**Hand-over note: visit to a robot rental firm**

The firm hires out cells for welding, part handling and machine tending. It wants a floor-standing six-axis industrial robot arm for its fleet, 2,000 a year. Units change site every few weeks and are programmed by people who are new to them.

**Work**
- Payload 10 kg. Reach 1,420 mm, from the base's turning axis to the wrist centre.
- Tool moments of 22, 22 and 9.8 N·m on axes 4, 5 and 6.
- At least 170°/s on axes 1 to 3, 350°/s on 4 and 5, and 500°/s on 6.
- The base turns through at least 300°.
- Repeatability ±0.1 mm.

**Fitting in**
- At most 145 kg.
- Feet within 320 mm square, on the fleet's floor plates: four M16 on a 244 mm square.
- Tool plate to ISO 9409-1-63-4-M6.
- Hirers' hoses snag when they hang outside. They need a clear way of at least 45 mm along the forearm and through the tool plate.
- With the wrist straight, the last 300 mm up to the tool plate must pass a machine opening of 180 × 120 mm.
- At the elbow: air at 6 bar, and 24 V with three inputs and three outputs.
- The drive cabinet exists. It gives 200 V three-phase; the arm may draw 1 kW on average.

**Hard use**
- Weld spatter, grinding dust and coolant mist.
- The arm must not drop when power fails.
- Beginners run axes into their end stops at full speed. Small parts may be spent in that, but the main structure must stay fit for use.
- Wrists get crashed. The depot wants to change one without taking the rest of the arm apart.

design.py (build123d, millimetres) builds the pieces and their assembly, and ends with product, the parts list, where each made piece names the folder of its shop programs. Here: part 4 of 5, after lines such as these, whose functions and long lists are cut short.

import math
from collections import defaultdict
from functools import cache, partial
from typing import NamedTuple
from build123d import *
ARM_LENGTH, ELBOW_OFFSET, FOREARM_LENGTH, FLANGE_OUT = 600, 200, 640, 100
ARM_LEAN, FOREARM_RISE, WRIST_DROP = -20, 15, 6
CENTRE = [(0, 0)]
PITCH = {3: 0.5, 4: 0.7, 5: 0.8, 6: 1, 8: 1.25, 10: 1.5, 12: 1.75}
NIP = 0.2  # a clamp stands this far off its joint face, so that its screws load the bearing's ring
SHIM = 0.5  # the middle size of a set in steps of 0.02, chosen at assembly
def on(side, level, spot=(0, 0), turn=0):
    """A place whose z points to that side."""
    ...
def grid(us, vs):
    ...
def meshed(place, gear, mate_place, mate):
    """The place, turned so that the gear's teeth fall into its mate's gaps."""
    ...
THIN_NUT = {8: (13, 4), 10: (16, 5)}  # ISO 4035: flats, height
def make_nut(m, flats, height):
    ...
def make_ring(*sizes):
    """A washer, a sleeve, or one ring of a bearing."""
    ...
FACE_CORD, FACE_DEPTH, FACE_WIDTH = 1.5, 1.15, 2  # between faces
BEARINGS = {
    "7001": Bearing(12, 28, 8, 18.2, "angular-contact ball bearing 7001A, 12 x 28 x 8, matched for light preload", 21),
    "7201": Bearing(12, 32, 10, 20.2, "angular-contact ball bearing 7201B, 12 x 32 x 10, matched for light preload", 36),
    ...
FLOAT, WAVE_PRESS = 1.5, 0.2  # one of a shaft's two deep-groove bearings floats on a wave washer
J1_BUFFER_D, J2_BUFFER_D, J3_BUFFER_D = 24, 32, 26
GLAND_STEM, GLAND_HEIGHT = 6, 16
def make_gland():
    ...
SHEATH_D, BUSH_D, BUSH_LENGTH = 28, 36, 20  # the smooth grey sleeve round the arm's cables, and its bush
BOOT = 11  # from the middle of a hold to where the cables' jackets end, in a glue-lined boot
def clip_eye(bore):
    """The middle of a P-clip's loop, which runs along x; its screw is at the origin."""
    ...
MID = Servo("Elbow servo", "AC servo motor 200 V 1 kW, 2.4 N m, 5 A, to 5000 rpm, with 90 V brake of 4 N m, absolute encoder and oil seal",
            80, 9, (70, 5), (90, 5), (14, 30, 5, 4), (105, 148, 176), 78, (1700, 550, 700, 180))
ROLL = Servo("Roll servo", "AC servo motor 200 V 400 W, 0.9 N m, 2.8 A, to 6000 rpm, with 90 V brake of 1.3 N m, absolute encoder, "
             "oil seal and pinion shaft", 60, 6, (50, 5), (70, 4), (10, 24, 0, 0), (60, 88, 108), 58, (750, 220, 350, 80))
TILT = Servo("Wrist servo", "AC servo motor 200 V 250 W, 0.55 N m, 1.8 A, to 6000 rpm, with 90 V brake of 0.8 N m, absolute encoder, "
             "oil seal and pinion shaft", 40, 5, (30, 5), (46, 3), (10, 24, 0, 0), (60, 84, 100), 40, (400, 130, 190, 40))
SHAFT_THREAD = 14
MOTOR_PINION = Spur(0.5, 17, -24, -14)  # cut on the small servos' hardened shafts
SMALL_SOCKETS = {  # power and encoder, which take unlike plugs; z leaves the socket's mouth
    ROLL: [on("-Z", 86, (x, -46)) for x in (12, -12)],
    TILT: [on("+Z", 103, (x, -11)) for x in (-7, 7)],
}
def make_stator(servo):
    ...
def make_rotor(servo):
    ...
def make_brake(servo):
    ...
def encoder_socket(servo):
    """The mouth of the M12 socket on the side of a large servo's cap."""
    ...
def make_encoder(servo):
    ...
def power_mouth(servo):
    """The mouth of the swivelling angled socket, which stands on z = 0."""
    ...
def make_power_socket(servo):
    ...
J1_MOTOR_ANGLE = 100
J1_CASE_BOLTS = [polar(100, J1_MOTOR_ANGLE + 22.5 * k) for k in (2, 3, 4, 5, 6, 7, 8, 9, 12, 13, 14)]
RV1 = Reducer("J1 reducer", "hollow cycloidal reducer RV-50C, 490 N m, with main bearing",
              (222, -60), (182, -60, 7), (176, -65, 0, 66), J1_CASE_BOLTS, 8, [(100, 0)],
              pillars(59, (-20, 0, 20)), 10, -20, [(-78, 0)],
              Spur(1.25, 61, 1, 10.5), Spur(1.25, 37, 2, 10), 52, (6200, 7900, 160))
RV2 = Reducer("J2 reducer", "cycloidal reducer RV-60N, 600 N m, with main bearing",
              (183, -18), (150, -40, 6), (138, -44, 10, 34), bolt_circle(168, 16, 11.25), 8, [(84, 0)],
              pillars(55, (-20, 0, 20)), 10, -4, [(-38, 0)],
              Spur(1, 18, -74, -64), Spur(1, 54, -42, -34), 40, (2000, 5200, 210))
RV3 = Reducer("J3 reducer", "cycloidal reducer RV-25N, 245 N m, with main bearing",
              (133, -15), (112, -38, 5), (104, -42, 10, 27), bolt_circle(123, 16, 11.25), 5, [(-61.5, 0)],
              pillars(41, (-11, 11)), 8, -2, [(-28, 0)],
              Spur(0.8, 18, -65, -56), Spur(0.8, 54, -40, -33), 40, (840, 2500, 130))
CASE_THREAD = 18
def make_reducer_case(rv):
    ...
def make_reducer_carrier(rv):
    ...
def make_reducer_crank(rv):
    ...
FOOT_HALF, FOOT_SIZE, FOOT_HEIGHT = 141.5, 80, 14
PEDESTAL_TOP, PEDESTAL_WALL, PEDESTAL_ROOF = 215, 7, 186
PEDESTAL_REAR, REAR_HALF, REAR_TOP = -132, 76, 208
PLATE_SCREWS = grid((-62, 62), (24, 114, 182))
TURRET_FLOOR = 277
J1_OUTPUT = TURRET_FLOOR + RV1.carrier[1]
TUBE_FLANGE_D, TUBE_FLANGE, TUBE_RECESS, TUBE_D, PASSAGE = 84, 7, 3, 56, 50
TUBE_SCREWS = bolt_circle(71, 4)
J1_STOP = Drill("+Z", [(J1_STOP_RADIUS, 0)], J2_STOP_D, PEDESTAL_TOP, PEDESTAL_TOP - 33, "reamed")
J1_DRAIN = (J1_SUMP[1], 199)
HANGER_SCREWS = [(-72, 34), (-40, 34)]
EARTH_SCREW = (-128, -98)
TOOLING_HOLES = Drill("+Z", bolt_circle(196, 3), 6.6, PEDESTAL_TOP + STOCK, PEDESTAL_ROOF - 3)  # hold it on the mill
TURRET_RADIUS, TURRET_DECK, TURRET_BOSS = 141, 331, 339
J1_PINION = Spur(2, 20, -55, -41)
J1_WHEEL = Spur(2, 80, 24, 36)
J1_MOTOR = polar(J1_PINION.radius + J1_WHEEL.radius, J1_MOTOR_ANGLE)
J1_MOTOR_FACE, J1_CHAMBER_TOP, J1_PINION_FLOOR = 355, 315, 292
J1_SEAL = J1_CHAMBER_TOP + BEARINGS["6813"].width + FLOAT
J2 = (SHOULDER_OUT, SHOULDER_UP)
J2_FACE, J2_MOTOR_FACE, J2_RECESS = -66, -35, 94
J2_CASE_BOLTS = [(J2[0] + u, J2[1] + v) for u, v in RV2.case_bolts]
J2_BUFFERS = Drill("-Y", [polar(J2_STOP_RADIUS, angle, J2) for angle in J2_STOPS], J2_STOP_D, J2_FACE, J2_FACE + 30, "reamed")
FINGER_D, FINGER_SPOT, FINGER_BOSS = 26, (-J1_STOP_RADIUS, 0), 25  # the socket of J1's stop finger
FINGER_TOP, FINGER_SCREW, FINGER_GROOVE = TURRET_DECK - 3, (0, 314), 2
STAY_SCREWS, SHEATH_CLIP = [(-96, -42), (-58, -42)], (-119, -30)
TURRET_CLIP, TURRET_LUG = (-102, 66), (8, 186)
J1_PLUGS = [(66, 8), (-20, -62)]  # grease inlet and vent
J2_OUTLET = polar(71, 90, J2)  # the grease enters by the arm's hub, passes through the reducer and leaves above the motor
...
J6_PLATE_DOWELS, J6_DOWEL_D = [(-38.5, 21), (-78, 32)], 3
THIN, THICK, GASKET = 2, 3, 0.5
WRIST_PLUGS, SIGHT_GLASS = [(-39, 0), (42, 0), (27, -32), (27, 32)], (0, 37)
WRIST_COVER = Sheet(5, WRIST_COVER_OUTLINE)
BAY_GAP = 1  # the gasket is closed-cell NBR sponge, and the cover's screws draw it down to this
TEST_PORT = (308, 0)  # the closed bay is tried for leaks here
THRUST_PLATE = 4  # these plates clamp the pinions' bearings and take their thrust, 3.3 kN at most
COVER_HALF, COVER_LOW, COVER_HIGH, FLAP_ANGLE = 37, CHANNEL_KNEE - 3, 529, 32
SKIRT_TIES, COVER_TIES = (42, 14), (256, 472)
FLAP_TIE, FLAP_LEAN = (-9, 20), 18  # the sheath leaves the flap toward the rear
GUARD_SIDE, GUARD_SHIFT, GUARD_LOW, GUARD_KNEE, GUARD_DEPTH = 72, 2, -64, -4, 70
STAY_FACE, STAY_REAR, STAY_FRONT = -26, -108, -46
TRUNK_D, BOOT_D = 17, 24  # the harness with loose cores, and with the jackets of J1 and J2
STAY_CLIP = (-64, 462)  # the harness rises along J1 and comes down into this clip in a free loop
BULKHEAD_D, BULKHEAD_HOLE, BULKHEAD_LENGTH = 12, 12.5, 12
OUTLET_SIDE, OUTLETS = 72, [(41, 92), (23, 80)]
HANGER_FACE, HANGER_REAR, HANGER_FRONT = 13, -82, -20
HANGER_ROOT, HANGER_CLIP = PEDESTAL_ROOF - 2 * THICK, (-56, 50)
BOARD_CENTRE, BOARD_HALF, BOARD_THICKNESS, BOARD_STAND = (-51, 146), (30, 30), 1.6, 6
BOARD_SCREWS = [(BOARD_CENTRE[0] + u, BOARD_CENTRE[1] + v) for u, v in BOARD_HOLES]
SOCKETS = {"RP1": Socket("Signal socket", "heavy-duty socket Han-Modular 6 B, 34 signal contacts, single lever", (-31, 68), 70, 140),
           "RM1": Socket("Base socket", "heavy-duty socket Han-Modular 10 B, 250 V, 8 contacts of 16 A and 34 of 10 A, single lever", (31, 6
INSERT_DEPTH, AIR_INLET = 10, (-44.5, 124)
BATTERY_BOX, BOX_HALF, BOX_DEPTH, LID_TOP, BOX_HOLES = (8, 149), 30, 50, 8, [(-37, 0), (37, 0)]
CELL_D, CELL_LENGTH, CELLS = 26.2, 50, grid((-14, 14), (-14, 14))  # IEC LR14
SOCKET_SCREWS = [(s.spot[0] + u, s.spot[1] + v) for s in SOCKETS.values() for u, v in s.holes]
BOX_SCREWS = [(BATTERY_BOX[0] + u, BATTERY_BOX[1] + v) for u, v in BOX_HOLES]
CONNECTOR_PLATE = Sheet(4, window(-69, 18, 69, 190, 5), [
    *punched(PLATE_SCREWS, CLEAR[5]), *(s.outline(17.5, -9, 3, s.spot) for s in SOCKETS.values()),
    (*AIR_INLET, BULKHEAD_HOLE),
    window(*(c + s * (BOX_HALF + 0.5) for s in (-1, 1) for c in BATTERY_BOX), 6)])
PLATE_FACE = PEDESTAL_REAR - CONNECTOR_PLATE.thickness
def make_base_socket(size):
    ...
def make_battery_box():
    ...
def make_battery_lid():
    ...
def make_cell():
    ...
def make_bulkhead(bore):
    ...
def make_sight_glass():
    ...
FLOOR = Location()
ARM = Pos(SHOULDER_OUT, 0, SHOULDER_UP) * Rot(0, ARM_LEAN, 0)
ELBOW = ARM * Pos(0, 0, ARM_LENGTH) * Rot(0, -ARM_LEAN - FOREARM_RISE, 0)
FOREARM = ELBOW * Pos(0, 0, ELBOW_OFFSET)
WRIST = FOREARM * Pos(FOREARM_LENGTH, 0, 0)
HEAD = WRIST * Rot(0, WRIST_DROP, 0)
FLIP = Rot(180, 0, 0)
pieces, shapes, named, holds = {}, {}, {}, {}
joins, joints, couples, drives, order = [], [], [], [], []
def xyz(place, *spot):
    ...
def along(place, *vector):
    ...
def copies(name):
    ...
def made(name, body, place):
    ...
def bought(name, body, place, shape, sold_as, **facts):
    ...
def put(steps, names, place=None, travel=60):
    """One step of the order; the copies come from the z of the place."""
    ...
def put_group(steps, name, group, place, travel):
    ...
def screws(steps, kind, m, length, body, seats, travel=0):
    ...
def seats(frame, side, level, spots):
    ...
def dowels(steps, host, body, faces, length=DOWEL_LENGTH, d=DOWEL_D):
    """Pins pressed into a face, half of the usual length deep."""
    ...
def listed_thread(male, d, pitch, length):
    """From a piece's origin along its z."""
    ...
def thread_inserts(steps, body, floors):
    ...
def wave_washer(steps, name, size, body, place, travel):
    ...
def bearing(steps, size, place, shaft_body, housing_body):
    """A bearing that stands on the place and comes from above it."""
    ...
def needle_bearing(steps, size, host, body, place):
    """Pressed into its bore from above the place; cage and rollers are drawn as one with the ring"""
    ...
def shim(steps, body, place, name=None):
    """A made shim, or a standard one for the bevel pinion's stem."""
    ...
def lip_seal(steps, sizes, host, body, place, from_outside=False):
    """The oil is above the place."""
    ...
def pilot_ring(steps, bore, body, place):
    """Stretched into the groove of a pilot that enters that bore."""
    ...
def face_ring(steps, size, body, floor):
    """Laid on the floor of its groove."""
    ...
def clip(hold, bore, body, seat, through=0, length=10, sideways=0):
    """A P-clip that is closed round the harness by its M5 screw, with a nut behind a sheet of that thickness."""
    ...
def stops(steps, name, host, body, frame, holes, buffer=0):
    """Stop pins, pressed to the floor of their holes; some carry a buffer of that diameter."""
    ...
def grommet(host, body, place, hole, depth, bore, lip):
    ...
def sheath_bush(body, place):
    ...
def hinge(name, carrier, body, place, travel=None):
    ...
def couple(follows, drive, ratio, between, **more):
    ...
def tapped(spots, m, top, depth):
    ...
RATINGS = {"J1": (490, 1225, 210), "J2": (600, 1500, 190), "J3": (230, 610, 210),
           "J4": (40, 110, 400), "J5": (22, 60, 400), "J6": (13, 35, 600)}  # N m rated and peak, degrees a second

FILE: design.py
def servo_unit(axis, servo, body, place, shaft_place, cap_turn=0, socket=None):
    """A motor on the bench, with its hinge and its drive."""
    rotor_body = f"{axis} rotor"
    parts = [("stator", body, place, make_stator(servo), "black paint"), ("rotor", rotor_body, shaft_place, make_rotor(servo), "steel"),
             ("brake", body, place, make_brake(servo), "black paint"),
             ("encoder", body, place * Rot(0, 0, cap_turn), make_encoder(servo), "#d42a2a plastic")]
    names = [bought(f"{servo.name} {part}", on_body, at, shape, servo.sold_as, finish=finish, material="steel", grams=grams)
             for (part, on_body, at, shape, finish), grams in zip(parts, servo.grams)]
    if socket:
        _, length, _, thread = servo.shaft
        pieces[servo.name + " rotor"]["threads"] = tapped(CENTRE, thread, -length, -SHAFT_THREAD)
        foot = place * Rot(0, 0, socket[0]) * on("+X", servo.square / 2, (0, servo.lengths[1] - 22), socket[1])
        names.append(bought(f"{servo.name} socket", body, foot, make_power_socket(servo), servo.sold_as,
                            finish="black paint", material="zinc", grams=70))
        mouths = [(names[4], foot * power_mouth(servo)), (names[3], parts[3][2] * encoder_socket(servo))]
    else:
        mouths = [(names[3], parts[3][2] * mouth) for mouth in SMALL_SOCKETS[servo]]
    named[axis + " sockets"] = mouths
    hinge(rotor_body, body, rotor_body, place)
    rated, peak, speed = RATINGS[axis]
    drives.append({"joint": axis, "by": names[:2], "rated": rated, "peak": peak, "speed": speed, "brake": True})
    group = [{"put": names}]
    pilot_ring(group, servo.pilot[0], body, place * on("-Z", -servo.pilot[1] / 2))
    return group


def mount_servo(steps, axis, servo, group, body, place, screw_length):
    put_group(steps, axis + " motor", group, place, 90 if servo.shaft[2] else 30)
    screws(steps, "Cap screw", servo.bolts[1], screw_length, body, seats(place, "+Z", servo.flange, servo.holes()),
           servo.lengths[2] + screw_length)


def main_motor(axis, pinion, body, place, shaft_place, cap_turn, socket):
    servo, rotor = pinion.servo, axis + " rotor"
    group = servo_unit(axis, servo, body, place, shaft_place, cap_turn, socket)
    gear = put(group, made(pinion.name, rotor, shaft_place), place * FLIP)
    screws(group, "Cap screw", servo.shaft[3], pinion.screw_length, rotor, [shaft_place * on("-Z", pinion.gear.z0)])
    mount_servo(order, axis, servo, group, body, place, 16 if servo is MID else 25)
    return gear


def small_motor(steps, axis, servo, body, place, wheel, gear, wheel_place, wheel_joint):
    group = servo_unit(axis, servo, body, place, meshed(place, MOTOR_PINION, wheel_place, gear))
    mount_servo(steps, axis, servo, group, body, place, 2 * servo.flange)
    couple(axis + " rotor", wheel_joint, gear.teeth / MOTOR_PINION.teeth, [drives[-1]["by"][1], wheel])


def reducer_unit(axis, rv, place, case_place, case_body, carrier_body, crank_ratio):
    """A reducer on the bench; its sun gear will stand at the same place, unturned."""
    facts = {"material": "steel", "finish": "blackened steel"}
    threads = tapped(rv.case_bolts, rv.case_m, 0, min(CASE_THREAD, -rv.flange[1]))
    case = bought(rv.name + " case", case_body, case_place, make_reducer_case(rv), rv.sold_as, grams=rv.grams[0], threads=threads,
                  material="steel", finish="black paint")
    carrier = bought(rv.name + " carrier", carrier_body, place, make_reducer_carrier(rv), rv.sold_as, grams=rv.grams[1], **facts)
    crank, cranks = make_reducer_crank(rv), []
    for k, spot in enumerate(rv.cranks, 1):
        body, at = f"{axis} crank {k}", meshed(place * Pos(*spot), rv.crank, place, rv.sun)
        cranks.append(bought(rv.name + " crank", body, at, crank, rv.sold_as, grams=rv.grams[2], material="steel", finish="steel"))
        hinge(body, carrier_body, body, at)
        couple(body, axis, crank_ratio, [cranks[-1], carrier if rv is RV2 else case], unit=True)
    group = [{"put": [case, carrier, *cranks]}]
    pilot_ring(group, rv.barrel[0], case_body, place * Pos(0, 0, rv.barrel[2] / 2))
    dowels(group, case, case_body, seats(case_place, "+Z", 0, rv.case_dowel))
    return group


def shaft_key(steps, body, face, size=KEY):
    label = f"{size.width}x{size.width}x{size.length}"
    key = bought(f"Key {label}", body, face, make_key(size), f"parallel key DIN 6885 A {label}", material="steel", finish="steel")
    put(steps, key, face * on("+X", 0), 20)


def shaft_nut(steps, body, seat, m=NUT_M):
    put(steps, bought(f"Shaft nut M{m}x1", body, seat, make_nut(m, *THIN_NUT[m]), f"ISO4035 M{m}x1"), seat, 20)


def keyed_wheel(steps, name, body, face):
    """Wheel and nut on the shaft's end that lies toward -z of the face."""
    wheel = put(steps, made(name, body, face), face * FLIP, 30)
    shaft_nut(steps, body, face * on("-Z", -WHEEL_LENGTH))
    return wheel


def pinion_cartridge(steps, axis, shaft, ring_frame, ring_turn, housing_body):
    """A hypoid pinion with its thrust pair, slid through its needle bearing."""
    gears, body, group = shaft.gears, axis + " pinion", []
    line = ring_frame * on("+X", 0, (gears.offset, gears.radius))
    place = line * Rot(0, 0, -90 - ring_turn * gears.ratio)
    back = place * on("-Z", -shaft.shoulder)
    pinion = put(group, made(shaft.name, body, place))
    for k in range(2):
        bearing(group, shaft.pair, back * Pos(0, 0, k * BEARINGS[shaft.pair].width), body, housing_body)
    face = place * Pos(0, 0, -shaft.rear)
    shaft_key(group, body, face)
    put_group(steps, body + " cartridge", group, back, 160)
    if ring_turn:  # its ring is there already, so it is screwed into mesh
        steps[-1] = {"put": steps[-1]["put"], "path": [along(back, 0, 0, 18), along(back, 0, 0, 140)],
                     "lead": -math.copysign(gears.lead, gears.offset), "at": xyz(face)}
    hinge(body, housing_body, body, face)
    return pinion, face


def build_j1():
    put(order, made("Cable tube", "base", Pos(0, 0, J1_OUTPUT)), FLOOR)
    screws(order, "Button screw", 4, 10, "base", seats(FLOOR, "+Z", J1_OUTPUT - TUBE_RECESS, TUBE_SCREWS))
    screws(order, "Plug", 8, 8, "base", seats(FLOOR, "+Z", PEDESTAL_TOP, TOOLING_HOLES.spots))
    screws(order, "Plug", 10, 10, "base", seats(FLOOR, "-X", PEDESTAL_REAR, [J1_DRAIN]))
    stops(order, "J2 stop pin", "Pedestal-1", "base", FLOOR, J1_STOP, J1_BUFFER_D)
    place = Pos(0, 0, TURRET_FLOOR)
    hinge("J1", "base", "turret", place, [-170, 170])
    reducer = reducer_unit("J1", RV1, place, place, "turret", "base", RV1.pins)
    b = BEARINGS["6813"]
    for ring, body, sizes in (("inner", "centre gear", (b.bore, b.race)), ("outer", "base", (b.race + 0.1, b.outside))):
        reducer[0]["put"].append(bought(f"J1 reducer centre bearing {ring} ring", body, place * Pos(0, 0, -11), make_ring(*sizes, b.width),
                                        RV1.sold_as, material="steel", finish="steel", grams=b.grams / 2))
    dowels(reducer, "J1 reducer carrier-1", "base", seats(FLOOR, "-Z", J1_OUTPUT, RV1.carrier_dowel))
    put_group(order, "J1 reducer", reducer, FLOOR, 140)
    screws(order, "Cap screw", 10, 60, "base", seats(place, "+Z", RV1.carrier_seat, RV1.carrier_bolts))
    group = []
    gear = put(group, made("Centre gear", "centre gear", place))
    shaft_key(group, "centre gear", place * Pos(0, 0, J1_WHEEL.z1), WHEEL_KEY)
    wheel = put(group, made("Centre wheel", "centre gear", place), FLOOR)
    inner, _ = bearing(group, "6813", on("+Z", J1_CHAMBER_TOP), "centre gear", "turret")  # its outer ring slides into the turret
    put_group(order, "centre gear", group, FLOOR, 90)
    wave_washer(order, "J1 wave washer", "6813", "turret", on("+Z", J1_SEAL - FLOAT), 30)
    joins.extend([outer, gear, "press"] for outer in (wheel, inner, reducer[0]["put"][-2]))
    hinge("centre gear", "base", "centre gear", place)
    couple("centre gear", "J1 crank 1", -RV1.crank.teeth / RV1.sun.teeth, [gear, "J1 reducer crank-1"])

    group = []
    turret = put(group, made("Turret", "turret", FLOOR))
    lip_seal(group, (TUBE_D, 70, 7), turret, "turret", on("-Z", J1_SEAL + 7))
    put(group, made("J1 stop finger", "turret", place * Pos(*FINGER_SPOT)), FLOOR, 130)
    screws(group, "Set screw", 8, 12, "turret", seats(FLOOR, "-X", FINGER_SPOT[0] - FINGER_D / 2 + FINGER_GROOVE - 12, [FINGER_SCREW]))
    stops(group, "J2 stop pin", turret, "turret", FLOOR, J2_BUFFERS, J2_BUFFER_D)
    put_group(order, "turret", group, FLOOR, 130)
    for spots in (J1_CASE_BOLTS[:7], J1_CASE_BOLTS[7:8], J1_CASE_BOLTS[8:]):  # one goes in by a step of its own, under a buffer
        screws(order, "Cap screw", 8, 60, "turret", seats(FLOOR, "+Z", TURRET_DECK - 9, spots))
    screws(order, "Plug", 10, 10, "turret", seats(FLOOR, "+Z", TURRET_DECK, J1_PLUGS))
    motor = on("+Z", J1_MOTOR_FACE, J1_MOTOR, J1_MOTOR_ANGLE)
    pinion = main_motor("J1", INPUT_1, "turret", motor, meshed(motor, J1_PINION, place, J1_WHEEL), 90, (90, -80))
    sun_turns = RV1.ratio - 1  # the motor rides on the turret, whose own turn is taken into this ratio
    couple("J1 rotor", "centre gear", -J1_WHEEL.teeth / J1_PINION.teeth * RV1.ratio / sun_turns, [pinion, wheel])


def build_j2():
    group = []
    arm = put(group, made("Lower arm", "lower arm", ARM))
    stops(group, "Arm stop pin", arm, "lower arm", ARM, J2_STOP_PIN, J2_BUFFER_D)
    stops(group, "Stop pin", arm, "lower arm", ARM, J3_STOP_PINS)
    thread_inserts(group, "lower arm", seats(ARM, "+Y", J2_OUTPUT - INSERT_LENGTH, INSERT_HOLES.spots))
    j2, j3 = ARM * on("+Y", J2_FACE), ARM * on("+Y", J3_FACE, J3)
    hinge("J2", "turret", "lower arm", ARM * on("+Y", 0), [-90 - ARM_LEAN, 160 - ARM_LEAN])
    elbow_angle = FOREARM_RISE + ARM_LEAN
    hinge("J3", "lower arm", "elbow", ELBOW * on("-Y", 0), [-90 - elbow_angle, 185 - elbow_angle])
    units = (("J2", RV2, j2, on("+Y", J2_FACE, J2), "turret"), ("J3", RV3, j3, ELBOW * on("+Y", J3_FACE), "elbow"))
    for axis, rv, place, case_place, case_body in units:
        reducer = reducer_unit(axis, rv, place, case_place, case_body, "lower arm", -rv.pins)
        dowels(reducer, f"{rv.name} carrier-1", "lower arm", seats(place, "-Z", rv.carrier[1], rv.carrier_dowel))
        put_group(group, rv.name, reducer, place, 50)
        screws(group, "Cap screw", rv.carrier_m, 55, "lower arm", seats(place, "+Z", rv.carrier_seat, rv.carrier_bolts))
    screws(group, "Plug", 10, 10, "lower arm", seats(ARM, "-Y", HUB_OUTER, HUB_PLUGS) + seats(ARM, "-Y", HEAD_OUTER, [J3]))
    put_group(order, "lower arm", group, j2 * FLIP, 100)
    screws(order, "Cap screw", 8, 35, "turret", seats(FLOOR, "+Y", J2_MOTOR_FACE - 10, J2_CASE_BOLTS))
    screws(order, "Plug", 8, 8, "turret", seats(FLOOR, "+Y", J2_MOTOR_FACE, [J2_OUTLET]))
    pinion = main_motor("J2", INPUT_2, "turret", on("+Y", J2_MOTOR_FACE, J2), ARM * on("+Y", J2_MOTOR_FACE), 135, (90, 45))
    # Here and at J3 the teeth give 3 to 1; the carrier's own turn is taken into the ratio
    couple("J2 rotor", "J2 crank 1", -RV2.ratio / RV2.pins, [pinion, "J2 reducer crank-1"])


def build_j3():
    group = []
    housing = put(group, made("Elbow housing", "elbow", ELBOW))
    stops(group, "Stop pin", housing, "elbow", ELBOW, J3_BUFFER, J3_BUFFER_D)
    needle_bearing(group, SHAFT_4.needle, housing, "elbow", ELBOW * on("-Z", J4_NEEDLE_FLOOR, J4_PINION))
    dowels(group, housing, "elbow", seats(ELBOW, "-Z", NECK_FACE, J4_PLATE_DOWELS))
    put_group(order, "elbow", group, ELBOW * on("+Y", 0), 60)
    screws(order, "Cap screw", 5, 30, "elbow", seats(ELBOW, "+Y", J3_MOTOR_FACE - 6, RV3.case_bolts))
    pinion = main_motor("J3", INPUT_3, "elbow", ELBOW * on("+Y", J3_MOTOR_FACE), ARM * on("+Y", J3_MOTOR_FACE, J3), -90, (180, -60))
    couple("J3 rotor", "J3 crank 1", -RV3.ratio / RV3.pins, [pinion, "J3 reducer crank-1"])
    screws(order, "Plug", 6, 8, "elbow", seats(ELBOW, "+Y", J3_MOTOR_FACE, [J3_OUTLET]))
    for side, level in (("-Y", 3 - DRUM_FLAT), ("+Y", DRUM_FLAT - 3)):
        screws(order, "Plug", 10, 10, "elbow", seats(ELBOW, side, level, J4_PLUGS))
    screws(order, "Button screw", 6, 6, "elbow", seats(ELBOW, "-Y", WEB_OUTER, [WEB_SCREW]))

def build_j4():
    front, rear = FOREARM * on("+X", 0), FOREARM * on("-X", 0)
    hinge("J4", "elbow", "forearm", FOREARM * on("+X", J4_BEARING), [-190, 190])
    ring_frame = FOREARM * on("-X", J4_PITCH_PLANE, turn=-90)
    below = ELBOW * FLIP
    pinion, face = pinion_cartridge(order, "J4", SHAFT_4, ring_frame, 0, "elbow")
    put(order, made("J4 thrust ring", "elbow", ELBOW * on("-Z", J4_POCKET_FLOOR - NIP, J4_PINION)), below)
    screws(order, "Cap screw", 4, 12, "elbow", seats(ELBOW, "-Z", J4_POCKET_FLOOR - NIP - THRUST_PLATE, J4_THRUST_SCREWS))
    wheel = keyed_wheel(order, "Motor wheel", "J4 pinion", face)
    couple("J4 pinion", "J4", J4_GEARS.ratio, [pinion, "J4 ring gear-1"])
    put(order, made("J4 motor plate", "elbow", ELBOW), below)
    screws(order, "Sunk screw", 4, 16, "elbow", seats(ELBOW, "-Z", J4_MOTOR_FACE, J4_PLATE_SCREWS))
    small_motor(order, "J4", ROLL, "elbow", ELBOW * on("-Z", J4_MOTOR_FACE, J4_MOTOR, 180), wheel, MOTOR_WHEEL, face, "J4 pinion")

    group = []
    ring = put(group, made("J4 ring gear", "forearm", ring_frame))
    lip_seal(group, (SLEEVE_D, SLEEVE_D + 8, 4), ring, "forearm", ring_frame * Pos(0, 0, RING_FLOOR - 4))
    dowels(group, ring, "forearm", seats(FOREARM, "+X", ROOT_FACE, [J4_GEAR_DOWEL]))
    shim(group, "forearm", FOREARM * on("+X", J4_BEARING - SHIM), "J4 shim")
    bearing(group, "RB11012", FOREARM * on("+X", J4_BEARING), "forearm", "elbow")
    put_group(order, "J4 ring", group, front, 50)
    face_ring(order, BEARINGS["RB11012"].outside, "elbow", FOREARM * on("+X", DRUM_FRONT - FACE_DEPTH))
    clamp = put(order, made("J4 clamp ring", "elbow", front), front)
    screws(order, "Cap screw", 4, 16, "elbow", seats(FOREARM, "+X", J4_CLAMP_SEAT, J4_CLAMP_SCREWS))
    lip_seal(order, (ROOT_TRACK_D, 132, 7), clamp, "elbow", FOREARM * on("-X", J4_SEAL + 7), from_outside=True)
    put_group(order, "forearm", build_forearm(), front, 60)
    screws(order, "Cap screw", 5, 25, "forearm", seats(ring_frame, "+Z", J4_RING_SEAT, J4_GEAR_SCREWS))
    screws(order, "Button screw", 5, 6, "forearm", seats(FOREARM, "-Z", 1 - FOREARM_HALF, EQUIPMENT_HOLES))

    group = []
    cover = put(group, made("Rear cover", "elbow", front))
    joins.append([put(group, made("J4 sleeve", "elbow", FOREARM * on("+X", REAR_COVER_FACE)), front), cover, "press"])
    pilot_ring(group, REAR_PILOT_D, "elbow", FOREARM * on("+X", DRUM_REAR + 3))
    joins.append([put(group, made("Guide tube", "elbow", FOREARM * on("+X", GUIDE_START)), front, 110), cover, "glue"])
    put_group(order, "rear cover", group, rear, GUIDE_END)
    screws(order, "Cap screw", 5, 16, "elbow", seats(FOREARM, "-X", REAR_COVER_FACE, J4_COVER_SCREWS))


def build_forearm():
    """The forearm on the bench, where the wrist is bolted to it."""
    group = []
    forearm = put(group, made("Forearm", "forearm", FOREARM))
    seat = FOREARM * on("-X", ROOT_FLANGE)
    joins.append([put(group, made("J4 wear sleeve", "forearm", seat), seat), forearm, "press"])
    put_group(group, "wrist", build_wrist(), WRIST * on("+X", 0), 260)
    screws(group, "Cap screw", 5, 55, "forearm", seats(WRIST, "+X", HOUSING_SHOULDER, WRIST_SCREWS))
    for spot in OUTER_WRIST_SCREWS:  # laid into its flute, and driven from the front
        screw = screws(group, "Cap screw", 5, 60, "forearm", seats(WRIST, "+X", FLUTE_SEAT, [spot]))
        group[-1] = {"put": [screw], "path": [along(WRIST, 62, 0, 0), along(WRIST, 0, 0, spot[1])]}
    face_ring(group, ROOT_GROOVE.d, "forearm", FOREARM * on("-X", ROOT_FACE - NIP + FACE_DEPTH))
    return group


def build_head():
    """The head with its bevel pinion."""
    group = []
    head, shoulder = put(group, made("Wrist head", "head", HEAD)), HEAD * on("-Y", HEAD_SHOULDER)
    joins.append([put(group, made("J5 wear sleeve", "head", shoulder), shoulder), head, "press"])
    hinge("J6", "head", "flange", HEAD * on("+X", FLANGE_OUT), [-360, 360])
    shaft = HEAD * on("+Y", 0, turn=180 / SMALL_BEVEL.teeth)
    hinge("bevel shaft", "head", "bevel shaft", HEAD * on("-Y", BEVEL_BEARING))
    seat = HEAD * on("-Y", BEVEL_BEARING)
    bearing(group, "7001", seat, "bevel shaft", "head")
    stem = []
    put(stem, made("Bevel pinion", "bevel shaft", shaft))
    shim(stem, "bevel shaft", seat * Pos(0, 0, -SHIM))
    put_group(group, "bevel pinion", stem, shaft, 130)
    bearing(group, "7001", seat * Pos(0, 0, BEARINGS["7001"].width), "bevel shaft", "head")
    boss = HEAD * on("-Y", BEVEL_FACE)
    shim(group, "bevel shaft", boss)
    shaft_key(group, "bevel shaft", shaft * Pos(0, 0, BEVEL_FACE - SHIM), J6_KEY)
    put(group, made("Bevel thrust ring", "head", boss), boss)
    screws(group, "Sunk screw", 3, 10, "head", seats(boss, "+Z", BEVEL_THRUST_HEIGHT, BEVEL_THRUST_SCREWS))
    return group


def close_head(group):
    """Cap, bevel gear and flange follow the J6 ring gear, which is pressed on against an anvil through the cap's bore."""
    head, pinion, front = "Wrist head-1", "Bevel pinion-1", HEAD * on("+X", 0)
    cap, cap_place = [], HEAD * on("-Y", HEAD_CAP)
    put(cap, made("Head cap", "head", cap_place))
    pilot_ring(cap, BEVEL_POCKET, "head", cap_place * Pos(0, 0, 3))
    put_group(group, "head cap", cap, cap_place * FLIP, 20)
    screws(group, "Button screw", 3, 8, "head", seats(HEAD, "+Y", HEAD_CAP + 3, HEAD_CAP_SCREWS))

    spindle = []
    gear = put(spindle, made("Bevel gear", "flange", HEAD * on("-X", 0)))
    joins.append([put(spindle, made("Wrist liner", "flange", HEAD * on("-X", LINER_END)), front * FLIP), gear, "press"])
    dowels(spindle, gear, "flange", seats(HEAD, "+X", J6_JOINT, [FLANGE_DOWEL]))
    shim(spindle, "flange", HEAD * on("+X", J6_BEARING - SHIM), "J6 shim")
    bearing(spindle, "RA7008", HEAD * on("+X", J6_BEARING), "flange", "head")
    put_group(group, "J6 spindle", spindle, front, 110)
    couple("bevel shaft", "J6", -LARGE_BEVEL.teeth / SMALL_BEVEL.teeth, [pinion, gear])
    lip_seal(group, (LINER_D, 62, 4), head, "head", HEAD * on("+X", HEAD_REAR), from_outside=True)
    face_ring(group, BEARINGS["RA7008"].outside, "head", HEAD * on("+X", J6_O_FLOOR))
    retainer = put(group, made("J6 retainer", "head", HEAD), front)
    screws(group, "Cap screw", 5, 20, "head", seats(HEAD, "+X", RETAINER_FACE, RETAINER_SCREWS))
    lip_seal(group, (FLANGE_TRACK_D, 83, 4), retainer, "head", HEAD * on("-X", RETAINER_FACE - 0.5), from_outside=True)
    face_ring(group, FLANGE_O_RING, "flange", HEAD * on("+X", FLANGE_O_FLOOR))
    put(group, made("Flange", "flange", front), front)
    screws(group, "Cap screw", 4, 20, "flange", seats(HEAD, "+X", FLANGE_SEAT, FLANGE_SCREWS))


def build_wrist():
    unit, outer, rear = [], WRIST * on("-Y", 0), WRIST * on("-X", 0)
    housing = put(unit, made("Wrist housing", "forearm", WRIST))
    hinge("J5", "forearm", "head", outer, [-190 + WRIST_DROP, 190 + WRIST_DROP])
    lip_seal(unit, (HEAD_TRACK_D, 72, 4), housing, "forearm", WRIST * on("-Y", HOUSING_INNER + 0.3))
    bearing(unit, "RA6008", WRIST * on("-Y", J5_BEARING), "head", "forearm")
    put(unit, made("J5 clamp ring", "forearm", WRIST * on("-Y", GEAR_FLOOR)), outer)
    screws(unit, "Sunk screw", 4, 10, "forearm", seats(WRIST, "-Y", GEAR_FLOOR - J5_CLAMP_HEIGHT, J5_CLAMP_SCREWS))
    put_group(unit, "head", build_head(), outer * FLIP, 50)
    ring_frame, head_ring = WRIST * on("-Y", J6_PITCH_PLANE), HEAD * on("-Y", J5_PITCH_PLANE)
    dowels(unit, "Wrist head-1", "head", seats(HEAD, "-Y", HEAD_BOSS, [J5_GEAR_DOWEL]))
    shim(unit, "head", HEAD * on("-Y", GEAR_FLOOR), "J5 shim")
    ring5 = put(unit, made("J5 ring gear", "head", head_ring), outer)
    screws(unit, "Sunk screw", 4, 16, "head", seats(head_ring, "+Z", J5_RING_SEAT, J5_GEAR_SCREWS))
    turn6 = -WRIST_DROP - 180 / SMALL_BEVEL.teeth
    ring6 = put(unit, made("J6 ring gear", "bevel shaft", ring_frame * Rot(0, 0, turn6)), outer)
    joins.append([ring6, "Bevel pinion-1", "press"])
    shaft_nut(unit, "bevel shaft", ring_frame * Pos(0, 0, J6_HUB_TOP), J6_NUT_M)
    close_head(unit)

    for shaft, spot in ((SHAFT_5, J5_PINION), (SHAFT_6, J6_PINION)):
        needle_bearing(unit, shaft.needle, housing, "forearm", WRIST * on("-X", -NEEDLE_FACE, spot))
    pinion5, face5 = pinion_cartridge(unit, "J5", SHAFT_5, WRIST * on("-Y", J5_PITCH_PLANE), -WRIST_DROP, "forearm")
    pinion6, face6 = pinion_cartridge(unit, "J6", SHAFT_6, ring_frame, turn6, "forearm")
    top = WRIST_POCKET_FLOOR - NIP - THRUST_PLATE
    put(unit, made("Wrist thrust plate", "forearm", WRIST * on("+X", top, J5_PINION, PINION_LINE)), rear)
    screws(unit, "Cap screw", 4, 12, "forearm", seats(WRIST, "-X", top, WRIST_THRUST_SCREWS))
    wheel5, wheel6 = keyed_wheel(unit, "Motor wheel", "J5 pinion", face5), keyed_wheel(unit, "Spur wheel", "J6 pinion", face6)
    couple("J5 pinion", "J5", -J5_GEARS.ratio, [pinion5, ring5])
    # The ring rides on the head, so this pinion follows the sum of J5 and the bevel shaft
    couple("J6 pinion", "bevel shaft", -J6_GEARS.ratio, [pinion6, ring6])
    dowels(unit, housing, "forearm", seats(WRIST, "-X", HOUSING_REAR, WRIST_DOWELS), 22)

    plate, spindle, case = [], [], []
    put(plate, made("J5 motor plate", "forearm", WRIST))
    front_face = meshed(WRIST * on("-X", DRIVE_FACES[1], J6_SHAFT), SPUR_WHEEL, face6, SPUR_WHEEL)
    shaft = front_face * FLIP * Pos(0, 0, -DRIVE_FACES[1])
    hinge("drive shaft", "forearm", "drive shaft", front_face * FLIP)
    drive_shaft = put(spindle, made("Drive shaft", "drive shaft", shaft))
    for seat in (shaft * on("-Z", DRIVE_BEARINGS[0] + 5), shaft * on("+Z", DRIVE_BEARINGS[1])):
        joins.append([bearing(spindle, "6801", seat, "drive shaft", "forearm")[0], drive_shaft, "press"])
    rear_face = shaft * Pos(0, 0, DRIVE_FACES[0])
    for face in (front_face, rear_face):
        shaft_key(spindle, "drive shaft", face)
    shaft_housing = put(case, made("Shaft housing", "forearm", WRIST))
    wave_washer(case, "Wave washer", "6801", "forearm", WRIST * on("+X", DRIVE_BEARINGS[0] - FLOAT, J6_SHAFT), 150)
    put_group(case, "drive shaft", spindle, shaft, 150)
    put_group(plate, "shaft housing", case, rear, 140)
    screws(plate, "Sunk screw", 4, 16, "forearm", seats(WRIST, "+X", PLATE_STEP, SHAFT_HOUSING_SCREWS))
    couple("drive shaft", "J6 pinion", -1, [keyed_wheel(plate, "Spur wheel", "drive shaft", front_face), wheel6])
    rear_wheel = keyed_wheel(plate, "J6 motor wheel", "drive shaft", rear_face)
    dowels(plate, shaft_housing, "forearm", seats(WRIST, "-X", J6_CASE_FACE, J6_PLATE_DOWELS), d=J6_DOWEL_D)
    put(plate, made("J6 motor plate", "forearm", WRIST), rear)
    screws(plate, "Cap screw", 3, 16, "forearm", seats(WRIST, "-X", J6_MOTOR_FACE, J6_PLATE_SCREWS))
    screws(plate, "Sunk screw", 3, 10, "forearm", seats(WRIST, "-X", J6_MOTOR_FACE + PILOT_RECESS, [J6_RECESS_SCREW]))
    put_group(unit, "motor plates", plate, rear, 40)
    screws(unit, "Sunk screw", 4, 16, "forearm", seats(WRIST, "-X", J5_MOTOR_FACE, MOTOR_PLATE_SCREWS))
    small_motor(unit, "J5", TILT, "forearm", WRIST * on("-X", J5_MOTOR_FACE, J5_MOTOR, 180), wheel5, MOTOR_WHEEL, face5, "J5 pinion")
    small_motor(unit, "J6", TILT, "forearm", WRIST * on("-X", J6_MOTOR_FACE, J6_MOTOR), rear_wheel, J6_MOTOR_WHEEL, rear_face, "drive shaft")
    drives[-1]["with"] = "J5"  # the J6 ring lies on the J5 axis, so its motor turns with J5 too

    cover = WRIST * on("-Y", HOUSING_OUTER - GASKET)
    put(unit, made("Wrist gasket", "forearm", WRIST * on("-Y", HOUSING_OUTER)), outer)
    put(unit, made("Wrist cover", "forearm", cover), outer)
    screws(unit, "Button screw", 4, 12, "forearm", seats(cover, "+Z", WRIST_COVER.thickness, WRIST_COVER_SCREWS))
    screws(unit, "Button screw", 6, 6, "forearm", seats(cover, "+Z", WRIST_COVER.thickness, WRIST_PLUGS))
    screws(unit, "Button screw", 6, 6, "forearm", seats(WRIST, "+Y", SPUR_VENT.top, SPUR_VENT.spots))
    put(unit, bought("Sight glass", "forearm", cover * on("+Z", WRIST_COVER.thickness, SIGHT_GLASS), make_sight_glass(),
                     "oil sight glass M10", material="brass", finish="#5a3420 plastic", grams=9,
                     threads=[listed_thread(True, 10, PITCH[10], -6)]), outer)
    return unit


def build_electrics():
    group = []
    put(group, made("Hanger", "base", on("-Z", PEDESTAL_ROOF)))
    posts = seats(FLOOR, "-Y", HANGER_FACE, BOARD_SCREWS)
    spacer = make_ring(3.2, 6, BOARD_STAND, 0)
    put(group, [bought("Board spacer", "base", p, spacer, "nylon spacer 3.2 x 6 x 6", material="PA6", finish="white plastic") for p in posts], posts[0])
    put(group, made("Encoder board", "base", on("-Y", HANGER_FACE - BOARD_STAND, BOARD_CENTRE)), posts[0])
    screws(group, "Cap screw", 3, 16, "base", [p * Pos(0, 0, BOARD_STAND + BOARD_THICKNESS) for p in posts])
    backs = [p * on("-Z", -THICK) for p in posts]
    put(group, [bought("Nut M3", "base", back, make_nut(3, 5.5, 2.4), "ISO4032 M3") for back in backs], backs[0])
    put_group(order, "hanger", group, FLIP, 200)
    screws(order, "Button screw", 5, 12, "base", seats(FLOOR, "-Z", PEDESTAL_ROOF - THICK, HANGER_SCREWS))


def bulkhead(steps, end, body, face, through):
    """A fitting that passes a sheet from its face, with the lock nut that is sold with it."""
    name, sold_as, bore = ("Tool socket", "M12 panel socket, 8 poles, with cable", 8) if end == "EE" else (
        "Air fitting", "bulkhead push-in fitting M12 x 1 for 4 mm hose", 6)
    facts, back = {"material": "brass", "finish": "nickel"}, face * on("-Z", -through)
    fitting = put(steps, bought(name, body, face, make_bulkhead(bore), sold_as, **facts,
                                threads=[listed_thread(True, BULKHEAD_D, 1, -BULKHEAD_LENGTH)]), face, 30)
    put(steps, bought("Panel nut", body, back, make_nut(BULKHEAD_D, 14, 3), "panel nut M12 x 1", **facts,
                      threads=[listed_thread(False, BULKHEAD_D, 1, 3)]), back, 14)
    named[end] = fitting, face * on("-Z", -BULKHEAD_LENGTH)


def build_cable_holders():
    group, face = [], ELBOW * on("-X", NECK_REAR)
    put(group, made("Outlet bracket", "elbow", face))
    for end, spot in zip(("EE", "AIR2"), OUTLETS):
        bulkhead(group, end, "elbow", ELBOW * on("+Y", OUTLET_SIDE, spot), THIN)
    put_group(order, "outlets", group, face, 60)
    screws(order, "Button screw", 5, 10, "elbow", seats(ELBOW, "-X", NECK_REAR - THIN, OUTLET_SCREWS[1:]))
    screws(order, "Cap screw", 8, 12, "base", seats(FLOOR, "+Z", FOOT_HEIGHT, [EARTH_SCREW]))
    put(order, made("Cable stay", "turret", Pos(0, 0, TURRET_DECK)), FLOOR)
    named["harness step"] = screws(order, "Button screw", 5, 12, "turret", seats(FLOOR, "+Z", TURRET_DECK + THICK, STAY_SCREWS))[0]


def build_harness_holds():
    """The harness is threaded first; clips and split grommets then close round it."""
    clip("base", TRUNK_D, "base", on("-Y", HANGER_FACE, HANGER_CLIP, 180), THICK)
    grommet("Turret-1", "turret", on("+Z", TURRET_BOSS), J1_MOUTH, 5, TRUNK_D + 2, 2)
    stay = on("+Y", STAY_FACE, STAY_CLIP, 90)
    clip("turret", BOOT_D, "turret", stay, THICK)
    named["turret boot"] = "turret", stay * on("+X", -BOOT, clip_eye(BOOT_D)[1:])
    clip("deck", 15, "turret", on("+Z", TURRET_DECK, TURRET_CLIP, 100))
    clip("sheath", SHEATH_D, "turret", on("+Z", TURRET_DECK, SHEATH_CLIP, 10))
    clip("lug", 15, "turret", on("+Z", TURRET_DECK, TURRET_LUG))
    port = ELBOW * on("-Y", WEB_OUTER + BUSH_LENGTH / 2, SHEATH_PORT)
    bush = sheath_bush("elbow", port)
    holds["elbow port"] = bush | {"after": put(order, bush["by"], port, 30)}
    joins.append([bush["by"], "Elbow housing-1", "press"])
    named["elbow boot"] = "elbow", port * on("-Z", -BOOT)
    clip("outlets", 9, "elbow", ELBOW * on("-X", NECK_REAR - THIN, OUTLET_SCREWS[0], 180))
    for lead, rear, front in zip(("power", "encoder"), LEAD_PORTS, GLANDS):
        port, seat = FOREARM * on("-X", REAR_HUB, rear), FOREARM * on("-Y", GLAND_THREAD.top, front)
        depth = REAR_COVER_FACE - REAR_HUB
        plug = grommet("Rear cover-1", "elbow", port, LEAD_PORT_D, depth, LEAD_D, depth + 2)
        holds[lead + " port"] = {"by": plug, "at": xyz(port, 0, 0, 1 - depth / 2), "along": along(port), "after": plug}
        gland = put(order, bought("Cable gland", "forearm", seat, make_gland(), "cable gland M12 x 1.5, 3 to 7 mm, IP68, with O-ring",
                                  material="brass", finish="nickel",
                                  threads=[listed_thread(True, GLAND_THREAD.m, GLAND_THREAD.pitch, -GLAND_STEM)]), seat, 70)
        holds[lead + " gland"] = {"by": gland, "at": xyz(seat, 0, 0, GLAND_HEIGHT / 2), "along": along(seat), "after": gland}
    clip("power bay", 4, "forearm", FOREARM * on("-Y", BAY_FLOOR, BAY_CLIPS[0], 180), length=8)
    clip("encoder bay", 4, "forearm", FOREARM * on("-Y", BAY_FLOOR, BAY_CLIPS[1]), length=8, sideways=6)


def build_covers():
    group, face, rear = [], PLATE_FACE, on("-X", 0)
    put(group, made("Connector plate", "base", on("+X", face)))
    put(group, [bought(s.name, "base", on("-X", face, s.spot, 180 * (s.spot[0] < 0)), make_base_socket(s), s.sold_as,
                       material="aluminium", finish="grey paint", grams=s.grams) for s in SOCKETS.values()], rear)
    screws(group, "Button screw", 4, 8, "base", seats(FLOOR, "-X", face - 4, SOCKET_SCREWS))
    box, sold_as = on("-X", face, BATTERY_BOX), "panel battery holder for four C cells, 6 V, with leads"
    facts = {"material": "ABS", "finish": "black plastic"}
    put(group, bought("Battery box", "base", box, make_battery_box(), sold_as, grams=60, **facts), rear)
    put(group, [bought("Cell", "base", p, make_cell(), "alkaline cell LR14, 1.5 V", material="steel", finish="steel", grams=66)
                for p in seats(box, "+Z", 3 - CELL_LENGTH, CELLS)], rear)
    put(group, bought("Battery lid", "base", box, make_battery_lid(), "contact lid of the battery holder", grams=30, **facts), rear)
    screws(group, "Cap screw", 4, 12, "base", seats(FLOOR, "-X", face - LID_TOP, BOX_SCREWS))
    bulkhead(group, "AIR1", "base", on("-X", face, AIR_INLET), CONNECTOR_PLATE.thickness)
    put_group(order, "connector plate", group, rear, 70)
    screws(order, "Button screw", 5, 12, "base", seats(FLOOR, "-X", face, PLATE_SCREWS))

    side = ARM * on("-Y", SHANK_OUTER)
    cover = put(order, made("Arm cover", "lower arm", side), side)
    screws(order, "Cap screw", 6, 12, "lower arm", seats(side, "+Z", THIN, COVER_SCREWS))
    skirt = side * Pos(0, COVER_LOW) * Rot(CHANNEL_SLOPE, 0, 0)
    flap = side * Pos(0, COVER_HIGH, 2 * THIN) * Rot(FLAP_ANGLE, 0, 0) * Pos(*FLAP_TIE, -2 * THIN) * Rot(0, 0, FLAP_LEAN)
    for k, tie in enumerate([*(skirt * Pos(0, -out) for out in SKIRT_TIES), *(side * Pos(0, z) for z in COVER_TIES), flap], 1):
        holds[f"arm {k}"] = {"tie": cover, "at": xyz(tie, 0, 0, -SHEATH_D / 2), "along": along(tie, 0, 1, 0)}

    put(order, made("Guard", "elbow", ELBOW * on("-X", GUARD_FRONT + THIN, (GUARD_SHIFT, 0), 180)), ELBOW * on("+X", 0), 120)
    screws(order, "Button screw", 5, 10, "elbow", seats(ELBOW, "+X", GUARD_FRONT + THIN, [GUARD_SCREW]))
    screws(order, "Button screw", 4, 10, "elbow", seats(ELBOW, "+X", J4_PLATE_FRONT + THIN, GUARD_LIP_SCREWS))
    side = FOREARM * on("-Y", FOREARM_SIDE)
    put(order, made("Forearm gasket", "forearm", side), side)
    put(order, made("Forearm cover", "forearm", side * Pos(0, 0, BAY_GAP)), side)
    screws(order, "Button screw", 4, 10, "forearm", seats(side, "+Z", BAY_GAP + THICK, FOREARM_COVER_SCREWS))
    screws(order, "Button screw", 5, 6, "forearm", seats(side, "+Z", BAY_GAP + THICK, [TEST_PORT]))

# ================================================================ wiring
# Supplies, all from the controller's cabinet but the last:
#   motor power  200 V three-phase, 8 / 11 / 5 / 2.8 / 1.8 / 1.8 A    servo amplifier - socket RM1 - four wires to each motor
#   brakes       90 V, 0.4 A each, spring-applied                     brake relay - RM1 - two wires to each motor's power plug
#   encoders     5 V, 0.9 A, and a screened serial pair each          axis card - socket RP1 - encoder board - each encoder
#   tool         24 V, 0.5 A, three inputs, three outputs, and air    RP1 and the air inlet - outlets at the elbow
#   back-up      6 V from four C cells                                battery box - encoder board - each encoder
# Each pair's screen goes by its drain wire from the encoder's case, through the board and RP1, to the cabinet's earth.
# The stop buttons are on cabinet and pendant; they drop the amplifier's contactors and the brake relay.
# Every outside plug takes one round jacketed cable. The jackets end in two boots, on the turret and in the elbow; through the
# joints the cores lie loose and greased in closed sleeves and the sheath, so that each twists by itself.
# The two sleeves for J5 and J6 are filled solid with resin where the motor bay's glands squeeze them.
MOTOR_WIRES = {"J1": (2.5, 8), "J2": (2.5, 11), "J3": (0.75, 5), "J4": (0.5, 2.8), "J5": (0.5, 1.8), "J6": (0.5, 1.8)}  # mm2, A
BRAKE_WIRE = 0.25
JACKETS = {"J1": ("turret boot", 10), "J2": ("turret boot", 10), "J3": ("elbow boot", 7), "J4": ("elbow boot", 6.5)}  # start, diameter
ENCODER_CABLE = {"kind": "6x0.14 screened twisted robot cable", "d": 5}
TOOL_CORES = {"+24V": "brown", "0V tool": "blue", "RI1": "white", "RI2": "green", "RI3": "yellow",
              "RO1": "grey", "RO2": "pink", "RO3": "red"}
PAIR = {"kind": "3x0.08 screened twisted robot cable", "d": 2.7}  # a pair and the drain wire of its screen


def socket_end(socket):
    """The contacts at the back of a base socket."""
    back, rows = on("+X", PLATE_FACE + INSERT_DEPTH, socket.spot), round(socket.span / 6) - 7
    contacts = grid([4.5 * (k - 2.5) for k in range(6)], [5 * (k - (rows - 1) / 2) for k in range(rows)])
    return {"on": socket.name + "-1", "by": "spring", "at": xyz(back), "out": along(back),
            "pins": {str(k): xyz(back, u, v, 0) for k, (u, v) in enumerate(contacts, 1)}}


def harness_ends():
    ends = {end: socket_end(socket) for end, socket in SOCKETS.items()}
    ends |= {end: {"board": "Encoder board-1", "ref": ref} for end, ref in (("XC", "J1"), ("XE", "J2"), ("XB", "J3"), ("XW", "J4"))}
    leads = on("-Z", BATTERY_BOX[1] - BOX_HALF, (-102, -14))
    ends["BAT"] = {"on": "Battery box-1", "by": "lead", "at": xyz(leads), "out": along(leads), "row": [1, 0, 0], "pitch": 3}
    for end, by in (("AIR1", "fitting"), ("AIR2", "fitting"), ("EE", "mould")):
        copy, back = named[end]
        ends[end] = {"on": copy, "by": by, "at": xyz(back), "out": along(back)}
    plugs = [("M23 6", "M12 8")] * 2 + [("M17 6", "M12 8")] * 2 + [("Micro-Fit 2x3", "JST GH 6")] * 2
    for axis, pair in zip(MOTOR_WIRES, plugs):
        for kind, plug, (copy, mouth) in zip("MP", pair, named[axis + " sockets"]):
            ends[kind + axis[1]] = {"on": copy, "by": plug, "at": xyz(mouth), "out": along(mouth), "row": along(mouth, 1, 0, 0),
                                    "keyed": f"sleeve marked {kind}{axis[1]}, and its branch's length"}
            if axis not in JACKETS:  # the crimped contacts pass the gland, and then go into their housing
                ends[kind + axis[1]]["fitted_in_place"] = True
    for boot in ("turret boot", "elbow boot"):
        body, mouth = named[boot]
        ends[boot] = {"by": "strip", "at": xyz(mouth), "along": along(mouth), "body": body}
    return ends


def harness_runs():
    def led(frame, *spots):
        return [xyz(frame, *spot) for spot in spots]

    shoulder = led(FLOOR, (-166, -46, 332), (-134, -120, 312), (-60, -162, 330), (12, -175, 380), (66, -175, 452), (97, -175, 535))
    elbow = led(FLOOR, (-74, -232, 1008), (-96, -272, 1050), (-96, -286, 1095), (-68, -270, 1133), (-25, -215, 1143), (8, -140, 1142))
    sheath = ["sheath", 575, *shoulder, "arm 1", 28, "arm 2", 66, "arm 3", 216, "arm 4", 91, "arm 5", 445, *elbow, "elbow port"]
    sleeved = [
        ["base", 640, *led(FLOOR, (-14, 1, 45), (0, 0, 85), (0, 0, 200), (0, 0, 340), (2, -4, 470), (-42, -9, 522)), "turret boot"],
        ["turret", 150, *led(FLOOR, (-74, -10, 402), (-80, -2, 358)), "sheath"],
        ["elbow boot", 190, *led(ELBOW, (80, -30, 104), (36, -24, 114), (12, -8, 150)), "power port"],
        ["elbow boot", 200, *led(ELBOW, (80, -20, 106), (38, -8, 116), (10, 10, 152)), "encoder port"],
        ["power port", 326, *led(FOREARM, (110, 8, -30), (170, 30, -18), (225, 20, -28), (280, -3, -30)), "power gland"],
        ["encoder port", 358, *led(FOREARM, (110, 20, -24), (175, 34, 0), (240, 30, -16), (306, 2, -31)), "encoder gland"],
    ]
    jacketed = [
        ["turret", 188, *led(FLOOR, (-92, -6, 394), (-96, 32, 362)), "M1"],
        ["turret", 230, *led(FLOOR, (-100, 4, 418), (-134, 36, 436), (-146, 70, 494)), "P1"],
        ["turret", 168, *led(FLOOR, (-98, 6, 392), (-110, 28, 352)), "deck", 228, *led(FLOOR, (-104, 165, 340), (-50, 196, 338)), "lug"],
        ["lug", 90, "M2"],
        ["lug", 110, *led(FLOOR, (54, 180, 345)), "P2"],
        ["elbow boot", 128, *led(ELBOW, (90, -27, 84), (68, -25, 56)), "M4"],
        ["elbow boot", 120, *led(ELBOW, (101, -27, 80), (92, -26, 54)), "P4"],
        ["elbow boot", 215, *led(ELBOW, (74, -27, 96), (10, -27, 86), (-48, -26, 58)), "M3"],
        ["elbow boot", 98, *led(ELBOW, (82, -24, 96), (56, -14, 90)), "outlets"],
        ["outlets", 155, *led(ELBOW, (16, 42, 110), (0, 72, 118)), "P3"],
        ["outlets", 52, "EE"],
        ["outlets", 64, "AIR2"],
    ]
    tied = [  # inside the pedestal
        ["XE", 185, *led(FLOOR, (-68, -34, 140), (-82, -30, 84), (-86, -8, 42)), "base"],
        ["XW", 205, *led(FLOOR, (-44, -42, 140), (-74, -40, 84), (-86, -12, 42)), "base"],
    ]
    bare = [  # inside the pedestal and the forearm's bay
        ["RM1", 130, *led(FLOOR, (-98, 44, 62), (-96, 22, 30)), "base"],
        ["RP1", 125, *led(FLOOR, (-92, -40, 48), (-94, -16, 26)), "base"],
        ["AIR1", 160, *led(FLOOR, (-100, -44, 104), (-92, -16, 48)), "base"],
        ["RP1", 142, *led(FLOOR, (-85, -40, 90), (-58, -34, 122)), "XC"],
        ["power gland", 90, *led(FOREARM, (278, -60, -27)), "power bay", 110, *led(FOREARM, (198, -48, -16), (198, -70, 18)), "M6"],
        ["encoder gland", 110, *led(FOREARM, (304, -64, -16)), "encoder bay", 105, *led(FOREARM, (206, -42, -6), (202, -58, 18)), "P6"],
        ["power gland", 90, *led(FOREARM, (318, -66, -34)), "M5"],
        ["encoder gland", 60, *led(FOREARM, (338, -66, -26)), "P5"],
    ]
    boots = [["turret boot", BOOT, "turret"], ["elbow port", BOOT, "elbow boot"]]
    covered = [(sleeved, "sleeve"), (tied, "ties"), (boots, "shrink"), ([sheath], f"grey sleeve {SHEATH_D - 1}")]
    return [*bare, *jacketed, *({"via": via, "cover": cover} for runs, cover in covered for via in runs)]


def harnesses():
    wires = [[net, f"RP1.{pin}", f"XC.{pin}", f"AWG22 {colour}", 0.9] for pin, net, colour in ((19, "+5V", "red"), (20, "GND", "black"))]
    cables = [{"kind": "PU hose 4x2.5", "d": 4, "from": "AIR1", "to": "AIR2"},
              {"kind": "8x0.08 robot cable", "d": 4.1, "from": "RP1", "to": "EE",
               "cores": [[net, str(20 + k), str(k), colour, 0.5] for k, (net, colour) in enumerate(TOOL_CORES.items(), 1)]}]
    for k, (axis, (size, amps)) in enumerate(MOTOR_WIRES.items()):
        power = [("U", size, "brown", amps), ("V", size, "black", amps), ("W", size, "grey", amps), ("PE", size, "green-yellow", 0),
                 ("BK+", BRAKE_WIRE, "orange", 0.4), ("BK-", BRAKE_WIRE, "white", 0.4)]
        supply = ((3, "+5V", "red", 0.15), (4, "GND", "black", 0.15), (5, "VBAK", "violet", 0.001))
        lines = ((f"{axis}_A", 2 * k + 1, 1, "white"), (f"{axis}_B", 2 * k + 2, 2, "blue"), ("SCREEN", 13 + k, 6, "grey"))
        plug, first = ("XE", "XW")[k // 3], 6 * (k % 3)
        motor, encoder, motor_first, encoder_first = f"M{k + 1}", f"P{k + 1}", 0, 0
        if axis in JACKETS:
            (boot, d), motor_first, encoder_first = JACKETS[axis], 12 * k, 12 * k + 6
            cores = [[f"{axis} {net}", str(motor_first + pin), str(pin), f"{colour} {area} mm2 PTFE", load]
                     for pin, (net, area, colour, load) in enumerate(power, 1)]
            cables.append({"kind": f"4x{size} + 2x{BRAKE_WIRE} PTFE robot cable", "d": d, "from": boot, "to": motor, "cores": cores})
            cores = [[net, str(encoder_first + pin), str(pin), colour, load] for pin, net, colour, load in supply]
            cores += [[net, str(encoder_first + pin), str(pin), f"{c} 0.08 mm2", 0.02] for net, _, pin, c in lines]
            cables.append({**ENCODER_CABLE, "from": boot, "to": encoder, "cores": cores})
            motor = encoder = boot
        wires += [[f"{axis} {net}", f"RM1.{6 * k + pin}", f"{motor}.{motor_first + pin}", f"{area} mm2 flex PTFE 600 V {colour}", load]
                  for pin, (net, area, colour, load) in enumerate(power, 1)]
        wires += [[net, f"{plug}.{first + pin}", f"{encoder}.{encoder_first + pin}", f"0.14 mm2 flex {colour}", load]
                  for pin, net, colour, load in supply]
        cables += [{**PAIR, "from": "RP1", "to": "XC", "cores": [[net, str(pin), str(pin), c, 0.02] for net, pin, _, c in lines]},
                   {**PAIR, "from": plug, "to": encoder,
                    "cores": [[net, str(first + pin), str(encoder_first + pin), c, 0.02] for net, _, pin, c in lines]}]
    ends = harness_ends()
    battery = {"name": "Battery lead", "ends": {end: ends.pop(end) for end in ("BAT", "XB")}, "after": "Encoder board-1",
               "runs": [["BAT", 140, [-98, -38, 104], [-80, -45, 150], "XB"]],
               "wires": [["VBAT", "BAT.1", "XB.1", "AWG24 red", 0.01], ["GND", "BAT.2", "XB.2", "AWG24 black", 0.01]]}
    return [{"name": "Arm harness", "after": named["harness step"], "ends": ends, "holds": holds, "runs": harness_runs(),
             "wires": wires, "cables": cables}, battery]


if __name__ == "__main__":
    put(order, made("Pedestal", "base", FLOOR))
    for stage in (build_electrics, build_j1, build_j2, build_j3, build_j4, build_cable_holders, build_harness_holds, build_covers):
        stage()

    assembly = Compound(children=[
        *copies("Pedestal"),  # Pedestal
        *copies("Hanger"),  # Hanger
        *copies("Encoder board"),  # Encoder board
        *copies("Cable tube"),  # Cable tube
        *copies("Stop pin"),  # Stop pin
        *copies("Centre gear"),  # Centre gear
        *copies("Centre wheel"),  # Centre wheel
        *copies("Turret"),  # Turret
        *copies("J1 stop finger"),  # J1 stop finger
        *copies("Arm stop pin"),  # Arm stop pin
        *copies("J2 stop pin"),  # J2 stop pin
        *copies("J1 input pinion"),  # J1 input pinion
        *copies("Lower arm"),  # Lower arm
        *copies("J2 input pinion"),  # J2 input pinion
        *copies("Elbow housing"),  # Elbow housing
        *copies("J3 input pinion"),  # J3 input pinion
        *copies("J4 hypoid pinion"),  # J4 hypoid pinion
        *copies("J4 thrust ring"),  # J4 thrust ring
        *copies("Motor wheel"),  # Motor wheel
        *copies("J4 motor plate"),  # J4 motor plate
        *copies("J4 ring gear"),  # J4 ring gear
        *copies("J4 shim"),  # J4 shim
        *copies("J4 clamp ring"),  # J4 clamp ring
        *copies("Forearm"),  # Forearm
        *copies("J4 wear sleeve"),  # J4 wear sleeve
        *copies("Wrist housing"),  # Wrist housing
        *copies("J5 clamp ring"),  # J5 clamp ring
        *copies("Wrist head"),  # Wrist head
        *copies("J5 wear sleeve"),  # J5 wear sleeve
        *copies("Bevel pinion"),  # Bevel pinion
        *copies("Bevel thrust ring"),  # Bevel thrust ring
        *copies("Head cap"),  # Head cap
        *copies("Bevel gear"),  # Bevel gear
        *copies("Wrist liner"),  # Wrist liner
        *copies("J6 shim"),  # J6 shim
        *copies("J6 retainer"),  # J6 retainer
        *copies("Flange"),  # Flange
        *copies("J5 shim"),  # J5 shim
        *copies("J5 ring gear"),  # J5 ring gear
        *copies("J6 ring gear"),  # J6 ring gear
        *copies("J5 hypoid pinion"),  # J5 hypoid pinion
        *copies("J6 hypoid pinion"),  # J6 hypoid pinion
        *copies("Wrist thrust plate"),  # Wrist thrust plate
        *copies("Spur wheel"),  # Spur wheel
        *copies("J5 motor plate"),  # J5 motor plate
        *copies("Drive shaft"),  # Drive shaft
        *copies("Shaft housing"),  # Shaft housing
        *copies("J6 motor wheel"),  # J6 motor wheel
        *copies("J6 motor plate"),  # J6 motor plate
        *copies("Wrist gasket"),  # Wrist gasket
        *copies("Wrist cover"),  # Wrist cover
        *copies("Rear cover"),  # Rear cover
        *copies("J4 sleeve"),  # J4 sleeve
        *copies("Guide tube"),  # Guide tube
        *copies("Outlet bracket"),  # Outlet bracket
        *copies("Cable stay"),  # Cable stay
        *copies("Connector plate"),  # Connector plate
        *copies("Arm cover"),  # Arm cover
        *copies("Guard"),  # Guard
        *copies("Forearm gasket"),  # Forearm gasket
        *copies("Forearm cover"),  # Forearm cover
        *copies("Board spacer"),  # Board spacer
        *copies("Nut M3"),  # Nut M3
        *copies("Plug M8x8"),  # Plug M8x8
        *copies("Buffer 24x20"),  # Buffer 24x20
        *copies("Dowel 5x12"),  # Dowel 5x12
        *copies("J1 reducer case"),  # J1 reducer case
        *copies("J1 reducer carrier"),  # J1 reducer carrier
        *copies("J1 reducer crank"),  # J1 reducer crank
        *copies("O-ring 179x2"),  # O-ring 179x2
        *copies("J1 reducer centre bearing inner ring"),  # J1 reducer centre bearing inner ring
        *copies("J1 reducer centre bearing outer ring"),  # J1 reducer centre bearing outer ring
        *copies("Key 5x5x10"),  # Key 5x5x10
        *copies("Bearing 6813 inner ring"),  # Bearing 6813 inner ring
        *copies("Bearing 6813 outer ring"),  # Bearing 6813 outer ring
        *copies("Lip seal 56x70x7"),  # Lip seal 56x70x7
        *copies("J1 wave washer"),  # J1 wave washer
        *copies("Buffer 32x20"),  # Buffer 32x20
        *copies("Thread insert M10x15"),  # Thread insert M10x15
        *copies("Plug M10x10"),  # Plug M10x10
        *copies("Turret servo stator"),  # Turret servo stator
        *copies("Turret servo rotor"),  # Turret servo rotor
        *copies("Turret servo brake"),  # Turret servo brake
